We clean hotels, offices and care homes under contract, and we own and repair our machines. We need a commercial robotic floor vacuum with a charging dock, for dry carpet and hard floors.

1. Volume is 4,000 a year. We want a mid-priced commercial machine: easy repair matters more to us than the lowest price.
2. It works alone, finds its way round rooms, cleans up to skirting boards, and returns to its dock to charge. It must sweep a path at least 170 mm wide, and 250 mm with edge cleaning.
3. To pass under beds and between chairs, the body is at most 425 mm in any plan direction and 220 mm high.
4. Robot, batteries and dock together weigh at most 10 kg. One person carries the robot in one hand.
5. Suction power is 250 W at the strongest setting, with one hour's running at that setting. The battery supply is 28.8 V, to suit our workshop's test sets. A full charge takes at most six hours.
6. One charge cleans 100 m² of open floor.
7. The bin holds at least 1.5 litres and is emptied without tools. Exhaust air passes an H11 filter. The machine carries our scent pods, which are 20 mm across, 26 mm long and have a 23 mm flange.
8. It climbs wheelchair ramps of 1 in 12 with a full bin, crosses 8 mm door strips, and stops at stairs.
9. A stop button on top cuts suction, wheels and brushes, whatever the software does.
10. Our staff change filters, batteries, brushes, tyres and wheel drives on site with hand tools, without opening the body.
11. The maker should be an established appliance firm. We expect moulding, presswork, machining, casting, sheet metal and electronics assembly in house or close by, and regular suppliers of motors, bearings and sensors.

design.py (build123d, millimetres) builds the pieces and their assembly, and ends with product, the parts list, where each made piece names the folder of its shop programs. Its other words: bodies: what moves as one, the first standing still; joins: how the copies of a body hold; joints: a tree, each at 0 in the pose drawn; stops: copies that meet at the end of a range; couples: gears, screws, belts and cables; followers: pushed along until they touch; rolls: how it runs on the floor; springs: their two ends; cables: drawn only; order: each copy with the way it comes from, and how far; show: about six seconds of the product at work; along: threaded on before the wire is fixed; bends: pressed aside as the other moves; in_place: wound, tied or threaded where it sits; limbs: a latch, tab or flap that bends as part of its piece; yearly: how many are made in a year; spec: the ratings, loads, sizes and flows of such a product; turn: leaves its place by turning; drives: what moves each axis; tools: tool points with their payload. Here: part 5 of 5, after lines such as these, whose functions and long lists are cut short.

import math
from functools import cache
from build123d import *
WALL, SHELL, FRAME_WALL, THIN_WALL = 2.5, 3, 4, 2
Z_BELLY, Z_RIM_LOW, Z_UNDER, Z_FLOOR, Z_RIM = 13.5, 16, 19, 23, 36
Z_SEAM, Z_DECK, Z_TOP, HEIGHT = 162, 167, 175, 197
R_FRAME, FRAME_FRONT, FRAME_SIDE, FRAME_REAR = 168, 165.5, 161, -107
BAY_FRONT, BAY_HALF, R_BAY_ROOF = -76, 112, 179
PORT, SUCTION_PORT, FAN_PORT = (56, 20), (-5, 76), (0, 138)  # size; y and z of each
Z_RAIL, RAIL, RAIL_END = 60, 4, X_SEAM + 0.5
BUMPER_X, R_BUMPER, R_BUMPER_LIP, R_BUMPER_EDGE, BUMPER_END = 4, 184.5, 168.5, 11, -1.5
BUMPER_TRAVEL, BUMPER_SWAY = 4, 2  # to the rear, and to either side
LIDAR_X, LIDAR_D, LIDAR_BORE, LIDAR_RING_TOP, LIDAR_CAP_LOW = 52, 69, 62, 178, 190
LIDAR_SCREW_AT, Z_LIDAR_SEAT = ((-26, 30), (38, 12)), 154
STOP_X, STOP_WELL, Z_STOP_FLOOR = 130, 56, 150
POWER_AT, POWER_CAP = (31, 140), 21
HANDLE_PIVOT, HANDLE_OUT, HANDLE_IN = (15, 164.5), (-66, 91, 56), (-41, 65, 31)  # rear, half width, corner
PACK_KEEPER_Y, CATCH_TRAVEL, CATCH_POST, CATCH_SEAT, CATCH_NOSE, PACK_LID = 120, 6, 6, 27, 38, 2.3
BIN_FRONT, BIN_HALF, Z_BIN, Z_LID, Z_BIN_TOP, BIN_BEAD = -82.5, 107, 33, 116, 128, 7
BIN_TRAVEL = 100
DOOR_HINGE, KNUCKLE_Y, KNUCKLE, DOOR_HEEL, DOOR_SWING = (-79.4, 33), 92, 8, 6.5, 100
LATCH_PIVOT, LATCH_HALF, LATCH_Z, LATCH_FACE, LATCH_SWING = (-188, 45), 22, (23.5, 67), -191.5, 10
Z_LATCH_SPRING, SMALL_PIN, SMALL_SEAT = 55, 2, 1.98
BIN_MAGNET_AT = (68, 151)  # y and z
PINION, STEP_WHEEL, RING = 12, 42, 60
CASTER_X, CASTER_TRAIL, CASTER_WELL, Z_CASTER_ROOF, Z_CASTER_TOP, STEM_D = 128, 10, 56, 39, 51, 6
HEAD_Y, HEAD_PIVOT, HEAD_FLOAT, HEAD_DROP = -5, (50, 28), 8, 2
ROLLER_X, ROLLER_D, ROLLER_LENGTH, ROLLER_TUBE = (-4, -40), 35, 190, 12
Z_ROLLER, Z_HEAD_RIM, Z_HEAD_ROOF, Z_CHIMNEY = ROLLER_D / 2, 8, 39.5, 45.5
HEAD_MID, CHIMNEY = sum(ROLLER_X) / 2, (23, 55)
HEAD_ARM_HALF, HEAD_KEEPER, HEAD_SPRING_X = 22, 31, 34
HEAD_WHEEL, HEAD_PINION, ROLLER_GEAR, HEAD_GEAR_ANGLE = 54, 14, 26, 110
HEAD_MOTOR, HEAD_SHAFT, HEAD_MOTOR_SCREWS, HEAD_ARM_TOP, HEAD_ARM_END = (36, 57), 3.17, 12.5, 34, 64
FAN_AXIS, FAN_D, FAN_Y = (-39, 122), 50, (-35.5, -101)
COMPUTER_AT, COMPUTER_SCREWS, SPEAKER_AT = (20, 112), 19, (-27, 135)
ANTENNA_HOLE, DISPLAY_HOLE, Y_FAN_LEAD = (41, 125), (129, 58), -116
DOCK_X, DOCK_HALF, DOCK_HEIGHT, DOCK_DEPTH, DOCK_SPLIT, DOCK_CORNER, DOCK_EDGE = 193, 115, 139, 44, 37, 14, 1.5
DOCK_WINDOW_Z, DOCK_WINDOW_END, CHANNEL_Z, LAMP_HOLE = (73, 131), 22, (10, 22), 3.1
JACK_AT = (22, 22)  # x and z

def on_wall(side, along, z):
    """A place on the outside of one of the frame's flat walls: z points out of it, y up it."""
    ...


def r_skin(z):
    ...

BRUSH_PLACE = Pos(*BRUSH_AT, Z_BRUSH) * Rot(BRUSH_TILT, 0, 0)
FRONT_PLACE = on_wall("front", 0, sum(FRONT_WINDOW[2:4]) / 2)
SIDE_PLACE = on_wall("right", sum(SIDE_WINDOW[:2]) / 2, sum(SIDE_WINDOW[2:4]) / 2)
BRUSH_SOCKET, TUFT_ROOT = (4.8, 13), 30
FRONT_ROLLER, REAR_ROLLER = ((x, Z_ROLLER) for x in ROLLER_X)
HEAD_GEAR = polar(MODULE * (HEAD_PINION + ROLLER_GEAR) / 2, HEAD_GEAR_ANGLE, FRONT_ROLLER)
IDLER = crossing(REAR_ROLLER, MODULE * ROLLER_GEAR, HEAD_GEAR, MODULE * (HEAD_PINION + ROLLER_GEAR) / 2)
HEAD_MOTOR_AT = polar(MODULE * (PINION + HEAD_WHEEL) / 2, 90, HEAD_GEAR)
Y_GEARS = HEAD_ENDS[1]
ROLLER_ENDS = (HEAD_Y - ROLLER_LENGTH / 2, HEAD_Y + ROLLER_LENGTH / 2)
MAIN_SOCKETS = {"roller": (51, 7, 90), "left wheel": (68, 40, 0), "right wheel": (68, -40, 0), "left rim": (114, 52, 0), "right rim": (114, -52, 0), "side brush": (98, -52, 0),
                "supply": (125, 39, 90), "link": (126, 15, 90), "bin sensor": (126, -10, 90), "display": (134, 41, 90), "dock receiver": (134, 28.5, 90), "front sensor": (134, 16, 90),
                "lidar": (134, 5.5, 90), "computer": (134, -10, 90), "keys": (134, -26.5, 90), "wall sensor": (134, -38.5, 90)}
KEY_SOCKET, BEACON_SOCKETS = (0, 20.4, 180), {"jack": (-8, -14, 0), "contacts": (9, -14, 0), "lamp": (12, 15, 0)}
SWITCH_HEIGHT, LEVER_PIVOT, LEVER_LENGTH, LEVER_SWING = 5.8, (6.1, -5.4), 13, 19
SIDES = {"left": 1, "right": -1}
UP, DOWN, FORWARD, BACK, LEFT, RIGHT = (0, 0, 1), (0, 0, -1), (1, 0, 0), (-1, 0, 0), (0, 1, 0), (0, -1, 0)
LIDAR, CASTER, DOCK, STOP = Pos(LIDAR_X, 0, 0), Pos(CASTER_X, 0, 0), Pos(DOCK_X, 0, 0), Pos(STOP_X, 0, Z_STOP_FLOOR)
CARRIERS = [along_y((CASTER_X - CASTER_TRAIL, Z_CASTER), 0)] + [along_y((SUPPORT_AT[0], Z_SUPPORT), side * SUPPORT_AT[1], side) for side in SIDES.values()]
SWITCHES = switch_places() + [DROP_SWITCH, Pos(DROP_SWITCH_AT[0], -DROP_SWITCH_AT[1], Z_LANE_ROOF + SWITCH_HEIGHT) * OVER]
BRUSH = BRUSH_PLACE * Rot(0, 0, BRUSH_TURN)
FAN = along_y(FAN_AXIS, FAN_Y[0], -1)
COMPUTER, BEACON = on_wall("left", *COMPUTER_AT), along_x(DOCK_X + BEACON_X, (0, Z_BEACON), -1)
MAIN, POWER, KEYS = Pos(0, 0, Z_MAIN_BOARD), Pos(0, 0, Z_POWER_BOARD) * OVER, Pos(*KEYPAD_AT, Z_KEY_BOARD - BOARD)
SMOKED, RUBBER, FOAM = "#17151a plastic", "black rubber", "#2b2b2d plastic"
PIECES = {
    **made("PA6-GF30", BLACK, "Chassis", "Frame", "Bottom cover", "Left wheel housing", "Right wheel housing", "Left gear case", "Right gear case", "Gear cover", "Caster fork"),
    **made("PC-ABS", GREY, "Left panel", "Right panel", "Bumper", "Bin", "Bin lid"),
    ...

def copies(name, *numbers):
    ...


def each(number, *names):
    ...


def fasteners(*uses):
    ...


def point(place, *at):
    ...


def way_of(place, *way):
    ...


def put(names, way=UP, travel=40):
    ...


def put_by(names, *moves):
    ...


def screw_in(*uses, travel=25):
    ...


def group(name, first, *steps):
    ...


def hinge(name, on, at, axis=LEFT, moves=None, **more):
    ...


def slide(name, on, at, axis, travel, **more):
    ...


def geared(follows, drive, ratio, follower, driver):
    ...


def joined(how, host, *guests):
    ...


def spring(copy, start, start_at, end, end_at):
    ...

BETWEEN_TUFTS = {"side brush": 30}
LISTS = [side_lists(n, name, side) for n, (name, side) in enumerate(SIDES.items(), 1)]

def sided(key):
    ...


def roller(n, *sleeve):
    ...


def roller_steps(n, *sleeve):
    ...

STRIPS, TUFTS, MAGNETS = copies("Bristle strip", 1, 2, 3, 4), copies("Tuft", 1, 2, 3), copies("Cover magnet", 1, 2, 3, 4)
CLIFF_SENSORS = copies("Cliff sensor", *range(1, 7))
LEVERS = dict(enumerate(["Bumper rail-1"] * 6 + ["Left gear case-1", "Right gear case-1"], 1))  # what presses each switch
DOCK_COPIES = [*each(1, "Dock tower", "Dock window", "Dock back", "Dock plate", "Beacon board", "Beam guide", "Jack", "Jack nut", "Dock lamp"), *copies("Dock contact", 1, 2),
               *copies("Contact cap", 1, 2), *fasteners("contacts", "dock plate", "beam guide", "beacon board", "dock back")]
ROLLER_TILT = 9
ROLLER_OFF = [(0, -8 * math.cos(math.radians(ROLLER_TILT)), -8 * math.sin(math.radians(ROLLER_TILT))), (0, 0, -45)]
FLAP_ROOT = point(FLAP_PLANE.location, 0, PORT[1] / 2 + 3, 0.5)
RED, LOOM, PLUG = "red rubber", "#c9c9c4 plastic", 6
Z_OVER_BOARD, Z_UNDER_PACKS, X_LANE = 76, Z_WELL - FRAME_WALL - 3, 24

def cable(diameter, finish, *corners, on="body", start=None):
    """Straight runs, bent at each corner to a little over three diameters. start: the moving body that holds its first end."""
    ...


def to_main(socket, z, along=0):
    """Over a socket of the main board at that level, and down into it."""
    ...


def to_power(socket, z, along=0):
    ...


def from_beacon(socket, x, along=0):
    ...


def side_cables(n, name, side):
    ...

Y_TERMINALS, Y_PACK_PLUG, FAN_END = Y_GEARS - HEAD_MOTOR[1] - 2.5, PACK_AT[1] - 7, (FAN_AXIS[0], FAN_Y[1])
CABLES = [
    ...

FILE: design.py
    cable(1.4, LOOM, (*FAN_END, FAN_AXIS[1] + 2), (FAN_END[0], Y_FAN_LEAD, FAN_AXIS[1] + 2), (10, Y_FAN_LEAD, FAN_AXIS[1] + 2), (10, -30, 112), (10, 46, 112), *to_power("fan control", 112)),
    cable(2.2, RED, point(STOP, 0, 0, -38), point(STOP, 0, 0, -48), (105, 16, 104), (X_LANE + 3, 16, 104), (X_LANE + 3, 84, 112), *to_power("stop", 116)),
    cable(2, RED, (*POWER_AT, Z_DECK - 22), (*POWER_AT, 122), *to_power("switch", 122)),
    *(cable(1.5, finish, (HEAD_MOTOR_AT[0] + way * 12, Y_TERMINALS, HEAD_MOTOR_AT[1] + 2), (HEAD_MOTOR_AT[0] + way * 12, Y_TERMINALS - 1, 72 - 2 * way), (X_LANE, Y_TERMINALS - 1, 72 - 2 * way), (X_LANE + 8, 12, 84),
            *to_main("roller", 84, way * 1.25), start="head") for way, finish in ((1, RED), (-1, RUBBER))),
    *(cable(1.4, finish, point(BRUSH_PLACE, 4 * way, 0, 62), point(BRUSH_PLACE, 4 * way, 0, 70.5), *to_main("side brush", Z_OVER_BOARD, -way)) for way, finish in ((1, RUBBER), (-1, RED))),
    cable(2.4, LOOM, (LIDAR_X, -12, Z_LIDAR_SEAT - 9), (LIDAR_X, -12, 110), (110, MAIN_SOCKETS["lidar"][1], 94), *to_main("lidar", 94)),
    cable(3, LOOM, point(COMPUTER, -2.5, -14, -FRAME_WALL - 9), (X_LANE - 1.5, 39, 99), (60, -9, 86), *to_main("computer", 86, 1)),
    cable(1.6, RED, point(COMPUTER, -2.5, -18, -FRAME_WALL - 9), (X_LANE - 1.5, 39, 94), (60, -18, 82), *to_main("computer", 82, -8)),
    cable(1.6, RUBBER, point(on_wall("left", *SPEAKER_AT), 0, 0, -11), (SPEAKER_AT[0], 140, SPEAKER_AT[1]), (2.5, 140, 126), point(COMPUTER, 17.5, 14, -FRAME_WALL - 9)),
    cable(2.4, LOOM, point(FRONT_PLACE, 14, -7, -20), *to_main("front sensor", 83, -2)),
    cable(2, LOOM, point(FRONT_PLACE, 12, 23, -FRAME_WALL - 4), (146, 14, 113), (140, 25, 100), *to_main("dock receiver", 86)),
    cable(2, LOOM, point(SIDE_PLACE, -6, 26, -14), (X_LANE + 2, -100, 116), (X_LANE + 2, -36, 96), *to_main("wall sensor", 96)),
    *(cable(diameter, finish, point(KEYS, u, KEY_SOCKET[1], 0), point(KEYS, u, KEY_SOCKET[1], -50), *to_main("keys", 86, along)) for diameter, finish, u, along in ((2, LOOM, -1.8, -0.75), (1.2, RUBBER, 5.4, -3.75))),
    cable(2, LOOM, (*DISPLAY_HOLE, Z_DECK), (*DISPLAY_HOLE, 110), *to_main("display", 86)),
    cable(1.6, LOOM, (BAY_FRONT + 5.3, BIN_MAGNET_AT[0], BIN_MAGNET_AT[1] - 3.5), (BAY_FRONT + 5.3, BIN_MAGNET_AT[0], 93), (12, 42, 93), (X_LANE + 6, -4, 91), *to_main("bin sensor", 91)),
    cable(2.4, RED, *from_beacon("jack", 8), (DOCK_X + 10.5, 0, 60), (DOCK_X + 10.5, 0, JACK_AT[1] + 3.25), on="dock"),
    cable(1.2, LOOM, *from_beacon("lamp", 11), (DOCK_X + 11, -6, 127), (DOCK_X + DOCK_WINDOW_END, 0, 127), (DOCK_X + DOCK_WINDOW_END, 0, 131.5), on="dock"),
    *(lead for n, (name, side) in enumerate(SIDES.items(), 1) for lead in side_cables(n, name, side))]

product = {
    "name": "Robotic floor vacuum with charging dock",
    "yearly": 4000,
    "pieces": PIECES,
    "bodies": {"body": ["Chassis-1"], **LISTS[0]["bodies"], **LISTS[1]["bodies"],
               "caster": [*each(1, "Caster fork", "Caster stem", "Stem clip"), "Long pin-3"], "caster roller": ["Roller wheel-1"],
               "head": [*each(1, "Head housing", "Head gear case", "Head gear cover", "Guard", "Squeegee", "Bellows", "Head pin", "Roller motor", "Idler pin"), "Gear pin-3",
                        *(copy for n in (1, 2) for copy in each(n, "Bush", "Collar", "Roller bearing outer")), *copies("Felt seal", 1, 2, 3, 4), *fasteners("roller motor", "head cover")],
               "front roller": roller(1, "Fin sleeve-1"), "rear roller": roller(2, "Bristle sleeve-1", *STRIPS),
               "head gear": each(1, "Head gear", "Gear bush"), "idler": each(1, "Idler gear", "Idler bush"), "roller rotor": ["Roller rotor-1", "Roller pinion-1"],
               "side brush": [*each(1, "Brush shaft", "Brush hub"), *TUFTS, *fasteners("side brush")], "fan": ["Fan impeller-1"], "lidar": ["Lidar head-1"],
               "bumper": each(1, "Bumper", "Bumper rail", "Bumper strip"), "handle": ["Handle-1", *copies("Handle pin", 1, 2)], "stop button": ["Stop button-1"],
               "top cover": [*each(1, "Top cover", "Display window", "Power cap"), *MAGNETS],
               "bin": [*each(1, "Bin", "Bin lid", "Inlet flap", "Filter", "Mesh filter", "Filter gasket", "Lid gasket", "Door gasket", "Bin magnet", "Latch pin", "Latch spring"), *copies("Door pin", 1, 2)],
               "door": ["Bin door-1"], "latch": ["Latch-1"], "dock": DOCK_COPIES, **{f"lever {k}": each(k, "Switch lever") for k in LEVERS}},
    "joins": [*sided("joins"),
              *joined("snap", "Chassis-1", *CLIFF_SENSORS), *joined("glue", "Bottom cover-1", *copies("Charging pad", 1, 2)),
              *joined("snap", "Frame-1", *each(1, "Dock receiver", "Wall sensor", "Bin sensor", "Power switch")), *joined("press", "Frame-1", "Keypad-1"),
              *joined("rests", "Frame-1", "Scent holder-1"), *joined("rests", "Scent holder-1", "Scent pod-1"),
              *joined("glue", "Frame-1", *each(1, "Display", "Speaker"), *copies("Antenna", 1, 2), *copies("Port gasket", 1, 2, 3)),
              *joined("glue", "Lidar ring-1", "Lidar cap-1"), *joined("press", "Handle-1", *copies("Handle pin", 1, 2)),
              *joined("glue", "Top cover-1", "Display window-1", "Power cap-1", *MAGNETS),
              *joined("weld", "Bumper-1", "Bumper rail-1"), *joined("glue", "Bumper rail-1", "Bumper strip-1"),
              *joined("press", "Caster fork-1", "Caster stem-1", "Long pin-3"), *joined("snap", "Caster stem-1", "Stem clip-1"), *joined("overmould", "Brush hub-1", *TUFTS),
              *joined("press", "Head housing-1", "Head pin-1"), *joined("snap", "Head housing-1", "Guard-1"), *joined("glue", "Guard-1", "Squeegee-1"),
              *joined("glue", "Head housing-1", "Bellows-1"), *joined("glue", "Suction duct-1", "Port gasket-4"),
              *joined("press", "Roller rotor-1", "Roller pinion-1"), *joined("press", "Head gear-1", "Gear bush-1"), *joined("press", "Idler gear-1", "Idler bush-1"),
              *joined("press", "Head gear case-1", "Gear pin-3", "Idler pin-1", *copies("Bush", 1, 2)), *joined("glue", "Head gear case-1", *copies("Felt seal", 3, 4)),
              *([f"{guest}-{n}", f"{host}-{n}", how] for n in (1, 2) for guest, host, how in (
                  ("Drive plug", "Roller tube", "glue"), ("Idle plug", "Roller tube", "glue"), ("Roller pin", "Idle plug", "press"),
                  ("Roller bearing inner", "Roller pin", "press"), ("Roller bearing outer", "Collar", "press"), ("Felt seal", "Collar", "glue"))),
              *joined("press", "Roller tube-1", "Fin sleeve-1"), *joined("glue", "Roller tube-2", "Bristle sleeve-1"), *joined("glue", "Bristle sleeve-1", *STRIPS),
              *joined("press", "Fan motor-1", *copies("Fan ring", 1, 2)),
              *joined("glue", "Lower fan case-1", "Upper fan case-1"),  # a bead of sealant; the screws carry the load
              *joined("snap", "Bin-1", "Bin lid-1"), *joined("press", "Filter-1", "Mesh filter-1"), *joined("glue", "Bin-1", *each(1, "Inlet flap", "Filter gasket", "Lid gasket", "Door gasket")),
              *joined("press", "Bin-1", "Latch pin-1", *copies("Door pin", 1, 2)),
              *joined("glue", "Bin lid-1", "Bin magnet-1"), *joined("glue", "Dock tower-1", "Dock lamp-1"), *(each(n, "Contact cap", "Dock contact") + ["glue"] for n in (1, 2))],

    "joints": [*sided("joints"),
               hinge("caster", "body", (CASTER_X, 0, Z_CASTER_ROOF), UP, after=BETWEEN_TUFTS), hinge("caster roller", "caster", point(CARRIERS[0], 0, 0, 0)),
               hinge("head", "body", (HEAD_PIVOT[0], HEAD_Y, HEAD_PIVOT[1]), range=[-HEAD_DROP, HEAD_FLOAT], lifted=True),  # it rides on the guard's runners
               *(hinge(name, "head", (x, Y_GEARS, z)) for name, (x, z) in {"front roller": FRONT_ROLLER, "rear roller": REAR_ROLLER, "head gear": HEAD_GEAR, "idler": IDLER, "roller rotor": HEAD_MOTOR_AT}.items()),
               hinge("side brush", "body", point(BRUSH, 0, 0, BRUSH_SOCKET[1]), way_of(BRUSH, 0, 0, 1)),
               hinge("fan", "body", point(FAN, 0, 0, 20)), hinge("lidar", "body", (LIDAR_X, 0, Z_DECK), UP),
               slide("bumper", "body", (R_BUMPER, 0, Z_UNDER), BACK, BUMPER_TRAVEL),  # it also gives 2 mm to either side, which trips the outer switches
               *(hinge(f"lever {k}", "body", point(place, *LEVER_PIVOT, SWITCH_HEIGHT / 2), way_of(place, 0, 0, 1), range=[0, LEVER_SWING]) for k, place in zip(LEVERS, SWITCHES)),
               hinge("handle", "body", (HANDLE_PIVOT[0], 0, HANDLE_PIVOT[1]), range=[0, 90], holds_by="hand"),
               slide("stop button", "body", (STOP_X, 0, Z_STOP_FLOOR), DOWN, 4, holds_by=["Stop switch-1", "Stop button-1"]),
               slide("top cover", "body", (0, 0, Z_DECK), UP, 200, loose=True),  # four magnets hold it on the keepers
               slide("bin", "body", (BIN_FRONT, 0, Z_RAIL), BACK, BIN_TRAVEL, comes_out=True, holds_by=["Bin catch-1", "Bin lid-1"]),
               hinge("latch", "bin", (LATCH_PIVOT[0], 0, LATCH_PIVOT[1]), range=[0, LATCH_SWING]),
               hinge("door", "bin", (DOOR_HINGE[0], 0, DOOR_HINGE[1]), RIGHT, range=[0, DOOR_SWING], after={"bin": BIN_TRAVEL, "latch": LATCH_SWING}, lifted=True, holds_by=["Latch-1", "Bin door-1"]),  # only the bin is lifted for this
               slide("dock", "body", (DOCK_X, 0, 0), FORWARD, 450, loose=True)],  # the dock stands on the floor against a wall, and it is the robot that moves
    "followers": [{"joint": f"lever {k}", "between": [f"Switch lever-{k}", by], "toward": -1} for k, by in LEVERS.items()],
    "stops": [*sided("stops"), *({"joint": joint, "at": at, "between": each(1, *names)} for joint, at, *names in (
        ("head", -HEAD_DROP, "Head housing", "Chassis"), ("head", HEAD_FLOAT, "Head housing", "Chassis"), ("handle", 0, "Handle", "Frame"), ("handle", 90, "Handle", "Frame"),
        ("bumper", 0, "Bumper rail", "Bottom cover"), ("bumper", BUMPER_TRAVEL, "Bumper rail", "Bottom cover"), ("bin", 0, "Bin", "Frame"), ("latch", 0, "Latch", "Bin"), ("door", DOOR_SWING, "Bin door", "Bin")))],
    "couples": [*sided("couples"),
                geared("head gear", "front roller", -ROLLER_GEAR / HEAD_PINION, "Head gear-1", "Roller gear-1"),
                geared("roller rotor", "head gear", -HEAD_WHEEL / PINION, "Roller pinion-1", "Head gear-1"),
                geared("idler", "head gear", -HEAD_PINION / ROLLER_GEAR, "Idler gear-1", "Head gear-1"),
                geared("rear roller", "idler", -1, "Roller gear-2", "Idler gear-1")],
    "limbs": [{"name": "inlet flap", "of": "Inlet flap-1", "box": [[BIN_FRONT - 8, -45, SUCTION_PORT[1] - 20], [BIN_FRONT, 35, FLAP_ROOT[2]]], "at": FLAP_ROOT, "axis": LEFT, "range": [0, 60]}],
    "bends": [*sided("bends"), ["Bellows-1", "Suction duct-1"], ["Tuft-2", "Dock plate-1"]],  # the bellows' upper cuff is bonded to the duct, and stays there while its fold gives
    "springs": [*sided("springs"),
                spring("Head spring-1", "body", (HEAD_SPRING_X, HEAD_Y, Z_FLOOR), "head", (HEAD_SPRING_X, HEAD_Y, HEAD_ARM_TOP - WALL)),
                spring("Latch spring-1", "latch", (LATCH_FACE + THIN_WALL, 0, Z_LATCH_SPRING), "bin", (-r_skin(Z_LATCH_SPRING), 0, Z_LATCH_SPRING))],
    "rolls": {"along": FORWARD, "wheels": [["left wheel", "Tyre-1"], ["right wheel", "Tyre-2"], ["caster roller", "Roller wheel-1"]]},
    "drives": [*sided("drives"),
               {"joint": "front roller", "by": ["Roller motor-1", "Roller rotor-1"], "rated": 0.18, "peak": 0.3, "speed": 7800},
               {"joint": "side brush", "by": ["Brush motor-1", "Brush shaft-1"], "rated": 0.05, "peak": 0.15, "speed": 1380},
               {"joint": "fan", "by": ["Fan motor-1", "Fan impeller-1"], "rated": 0.025, "peak": 0.04, "speed": 480000},
               {"joint": "lidar", "by": ["Lidar base-1", "Lidar head-1"], "rated": 0.005, "peak": 0.015, "speed": 2160}],
    "tools": [{"on": "Bin door-1", "at": [-130, 0, Z_BIN], "payload_kg": 0.5}],
    # Rails: packs in series, 28.8 V, 20 A 58 V fuse under the top cover.
    #   Drive rail 28.8 V 11 A, 14 A peak, through two relays in series on the power board, precharged from the stop loop; a 5 A fuse to the main board.
    #   Logic rail 28.8 V 0.6 A, through a 1 A fuse and the power switch, or from the dock by a fuse and diode of its own, which wakes a flat or switched-off robot;
    #   from that, on the main board, 12 V 0.5 A, 5 V 1 A and 3.3 V 0.35 A. The converters shut off below 24 V.
    # Dock 35 V 3.3 A from a mains unit, which plugs into the jack and is left out. The contacts carry a 0.5 mA probe until the beacon board
    #   finds the robot's 10k resistor; it switches off again when the current stops or the voltage collapses.
    # Charger, on the power board (pad leads, 5 A fuse): a step-down stage held to 2.7 A and to 16.8 V on each pack, without the controller's help.
    #   The controller reads both packs' voltage and thermistor (pack sense leads, link), allows charging from 5 to 45 C, and bleeds the fuller pack.
    # Stop button: its closed loop feeds both relays' coils (stop lead); the controller must switch them on again after it, and first tests for a welded contact.
    # Fan 8.7 A: its own driver, on the drive rail (two fan leads of 1.5 mm2, fan control lead). No motor has a brake.
    # Wheel motors 0.5 A, 1.5 A peak: a DRV8871 each (wheel leads); both channels of their encoders go to timers 4 and 8 (wheel looms); drop switches to inputs (drop leads).
    # Roller motor 1.3 A, cut off at 2.2 A: MOSFET Q1 with a shunt (roller leads). Side brush 0.15 A, cut off at 0.4 A: MOSFET Q2 with a shunt and a PTC fuse (brush leads).
    # Cliff sensors go to analogue inputs and bumper switches to inputs (rim looms); bin sensor, dock receiver and keys to inputs, wall sensor
    #   and display to the I2C bus, each by its own lead and all on 3.3 V. Lidar and front sensor take 5 V from the main board, which passes their data on
    #   to the computer (computer loom, 12 V); the speaker and the antennas hang on the computer.
    # The frame's leads are plugged in through its hatches before the bumper goes on, and the pads' leads below the chassis before the bottom cover does.
    "cables": CABLES,
    "order": [*sided("order"),
              *roller_steps(1, "Fin sleeve-1"), *roller_steps(2, "Bristle sleeve-1", *STRIPS),
              group("head gear", "Head gear-1", put("Gear bush-1", LEFT)), group("idler", "Idler gear-1", put("Idler bush-1", LEFT)),
              group("gearbox", "Head gear case-1", put([*copies("Bush", 1, 2), "Gear pin-3", "Idler pin-1"], LEFT), put(copies("Felt seal", 3, 4), RIGHT),
                    put(each(1, "Roller motor", "Roller rotor"), RIGHT), *screw_in("roller motor"),
                    *(put(names, LEFT) for names in ("Roller pinion-1", copies("Roller gear", 1, 2), "@idler", "@head gear"))),
              group("guard", "Guard-1", put("Squeegee-1", DOWN)), group("duct", "Suction duct-1", put("Port gasket-4", BACK)),
              group("head", "Head housing-1", put("@gearbox", LEFT, 80), put("Head gear cover-1", LEFT), *screw_in("head cover", travel=30),
                    put("Head pin-1", RIGHT, 80), put("Bellows-1"), put("@duct")),
              group("caster", "Caster fork-1", put("Caster stem-1", DOWN), put("Roller wheel-1", DOWN), put("Long pin-3", LEFT)),
              group("fan", each(1, "Fan motor", "Fan impeller"), put("Fan ring-1", LEFT), put("Fan ring-2", RIGHT)),
              group("fan case", "Lower fan case-1", put("@fan", UP, 70), put("Vent sponge-1", UP, 70), put("Upper fan case-1")),  # to be washed, the sponge is pulled out through the exhaust
              group("frame", "Frame-1",
                    put(copies("Pack connector", 1, 2), DOWN, 90), put(each(1, "Lidar base", "Lidar head"), DOWN, 180), *screw_in("lidar"),
                    put(each(1, "Stop switch", "Stop button"), UP, 70), put("Stop nut-1", DOWN, 130), put("Key board-1", DOWN, 150), *screw_in("key board"),
                    put_by("Bin sensor-1", (7, 0, 0), (0, 0, -150)), put_by("Speaker-1", (0, -8, 0), (0, 0, -140)),
                    put_by("Computer-1", (0, -4, 0), (0, 0, -120)), *screw_in("computer"), put("Power board-1", DOWN, 140), *screw_in("power board"),
                    put_by("Dock receiver-1", (-14, 0, 0), (0, 0, -110)), put("Front bezel-1", FORWARD), put_by("Front sensor-1", (-10, 0, 0), (0, 0, -90)), *screw_in("front sensor"),
                    put_by("Wall sensor-1", (0, 16, 0), (0, 0, -140)), put("Side bezel-1", RIGHT), *screw_in("side bezel"),
                    put_by("Port gasket-3", (3, 0, 0), (0, 0, -150)), put("@fan case", DOWN, 150), *screw_in("fan case"),
                    put(copies("Port gasket", 1, 2), BACK, 120),
                    put([*each(1, "Keypad", "Display", "Power switch", "Scent holder", "Lidar ring"), *copies("Antenna", 1, 2), *copies("Bin catch", 1, 2)]),
                    *screw_in("lidar ring", "bin catches"), put("Lidar cap-1"), put("Scent pod-1"),
                    group("handle", "Handle-1", put("Handle pin-1", LEFT), put("Handle pin-2", RIGHT)), put("@handle"), put(copies("Keeper", 1, 2, 3, 4)), *screw_in("deck keepers")),
              group("bumper", "Bumper-1", put("Bumper rail-1", DOWN), put("Bumper strip-1", FORWARD, 200)),
              group("bottom cover", "Bottom cover-1", put(copies("Charging pad", 1, 2), DOWN)),
              group("side brush", TUFTS, {"put": ["Brush hub-1"], "in_place": "poured"}),  # the hub is injection-moulded over the tufts
              group("top cover", "Top cover-1", put(each(1, "Display window", "Power cap")), put(MAGNETS, DOWN)),
              group("bin", "Bin-1", put_by("Inlet flap-1", (-5, 0, 0), (0, 0, -80)), put("Door gasket-1", DOWN), put(each(1, "Filter gasket", "Lid gasket")),
                    group("filter", "Filter-1", put("Mesh filter-1", DOWN)), put("@filter"), group("lid", "Bin lid-1", put("Bin magnet-1", FORWARD)), put("@lid", UP, 60),
                    put("Bin door-1", DOWN), put("Door pin-1", LEFT), put("Door pin-2", RIGHT),
                    put("Latch spring-1", BACK), put("Latch-1", BACK), put("Latch pin-1", RIGHT, 70)),
              group("dock", "Dock tower-1", put_by("Dock lamp-1", (0, 0, -8), (40, 0, 0)),
                    *(group(f"contact {n}", f"Dock contact-{n}", put(f"Contact cap-{n}", DOWN)) for n in (1, 2)),
                    group("plate", "Dock plate-1", put("@contact 1", DOWN), put("@contact 2", DOWN), *screw_in("contacts")), put("@plate", BACK), *screw_in("dock plate", travel=50), put("Dock window-1", BACK),
                    group("beacon", "Beacon board-1", put("Beam guide-1", BACK), *screw_in("beam guide")),
                    group("back", "Dock back-1", put("Jack-1", FORWARD), put("Jack nut-1", BACK), put("@beacon", BACK), *screw_in("beacon board")),
                    put("@back", FORWARD), *screw_in("dock back", travel=45)),
              {"put": ["Chassis-1"]}, put(CLIFF_SENSORS, UP, 60), *(put(each(k, "Microswitch", "Switch lever"), UP, 60) for k in range(1, 7)), *screw_in("bumper switches", travel=60),
              put(copies("Support wheel", 1, 2), DOWN), put("Long pin-4", LEFT, 60), put("Long pin-5", RIGHT, 60),
              put("@caster", DOWN, 50), put_by("Stem clip-1", (-10, 0, 0), (0, 0, 20)),
              put(each(1, "Brush motor", "Brush shaft"), way_of(BRUSH, 0, 0, 1), 70), *screw_in("brush motor", travel=50),
              put("Head spring-1"), put("@head", UP, 80), put(copies("Keeper", 5, 6)), *screw_in("head keepers", travel=50),
              *({**put_by(f"@roller {n}", *ROLLER_OFF), "turn": {"at": [x, ROLLER_ENDS[1], Z_ROLLER - 3], "axis": FORWARD, "angle": ROLLER_TILT}} for n, x in enumerate(ROLLER_X, 1)),
              put("@guard", DOWN),
              put("@left arm", UP, 100), put("@right arm", UP, 100), put(each(1, "Left wheel housing", "Right wheel housing"), UP, 60), *screw_in("wheel housings", travel=45),
              *(put(each(k, "Microswitch", "Switch lever")) for k in (7, 8)), *screw_in("drop switches"), put(copies("Wheel spring", 1, 2)), *screw_in("left lug", "right lug", "anchors"),
              put("Main board-1"), *screw_in("main board", travel=45), put(copies("Bumper spring", 1, 2)),
              put("@frame", UP, 120), *screw_in("frame", "duct"), put(each(1, "Left panel", "Right panel"), UP, 170), *screw_in("panels"),
              put("@bumper", FORWARD, 200), put("@bottom cover", DOWN), *screw_in("bottom cover"), put("@side brush", DOWN), *screw_in("side brush"),
              put("@left pack", UP, 110), put("@right pack", UP, 110), put(copies("Catch spring", 1, 2)),
              put_by("Pack catch-1", (0, -CATCH_TRAVEL, 0), (0, 0, 40)), put_by("Pack catch-2", (0, CATCH_TRAVEL, 0), (0, 0, 40)), *screw_in("left catch", "right catch"),
              put("@bin", BACK, BIN_TRAVEL + 30), put("@top cover", UP, 50), put("@dock", FORWARD, 150)],
    "show": [{"move": {"roll": -150, "dock": 150, "lidar": 720}, "seconds": 1, "steady": True},
             {"move": {"roll": -450, "dock": 450, "lidar": 1800, "fan": 2880, "side brush": 1080, "front roller": 1800, "head": HEAD_FLOAT / 2}, "seconds": 1.6, "steady": True},
             {"move": {"roll": -150, "dock": 150, "lidar": 2880, "fan": 5760, "side brush": 2160, "front roller": 3600, "head": 0}, "seconds": 1.6, "steady": True},
             {"move": {"roll": 0, "dock": 0, "lidar": 3600}, "seconds": 1},
             {"move": {"handle": 90}, "seconds": 0.8}],
    "spec": {"size": [None, 375, HEIGHT], "grams": 9000, "volts": 28.8, "watts": 250, "run_hours": 1,
             "flows": [{"of": "air", "in": [HEAD_MID, HEAD_Y, Z_HEAD_ROOF], "out": [FAN_AXIS[0], -FRAME_SIDE - 6, FAN_AXIS[1] + 10], "bore": 12}]}}
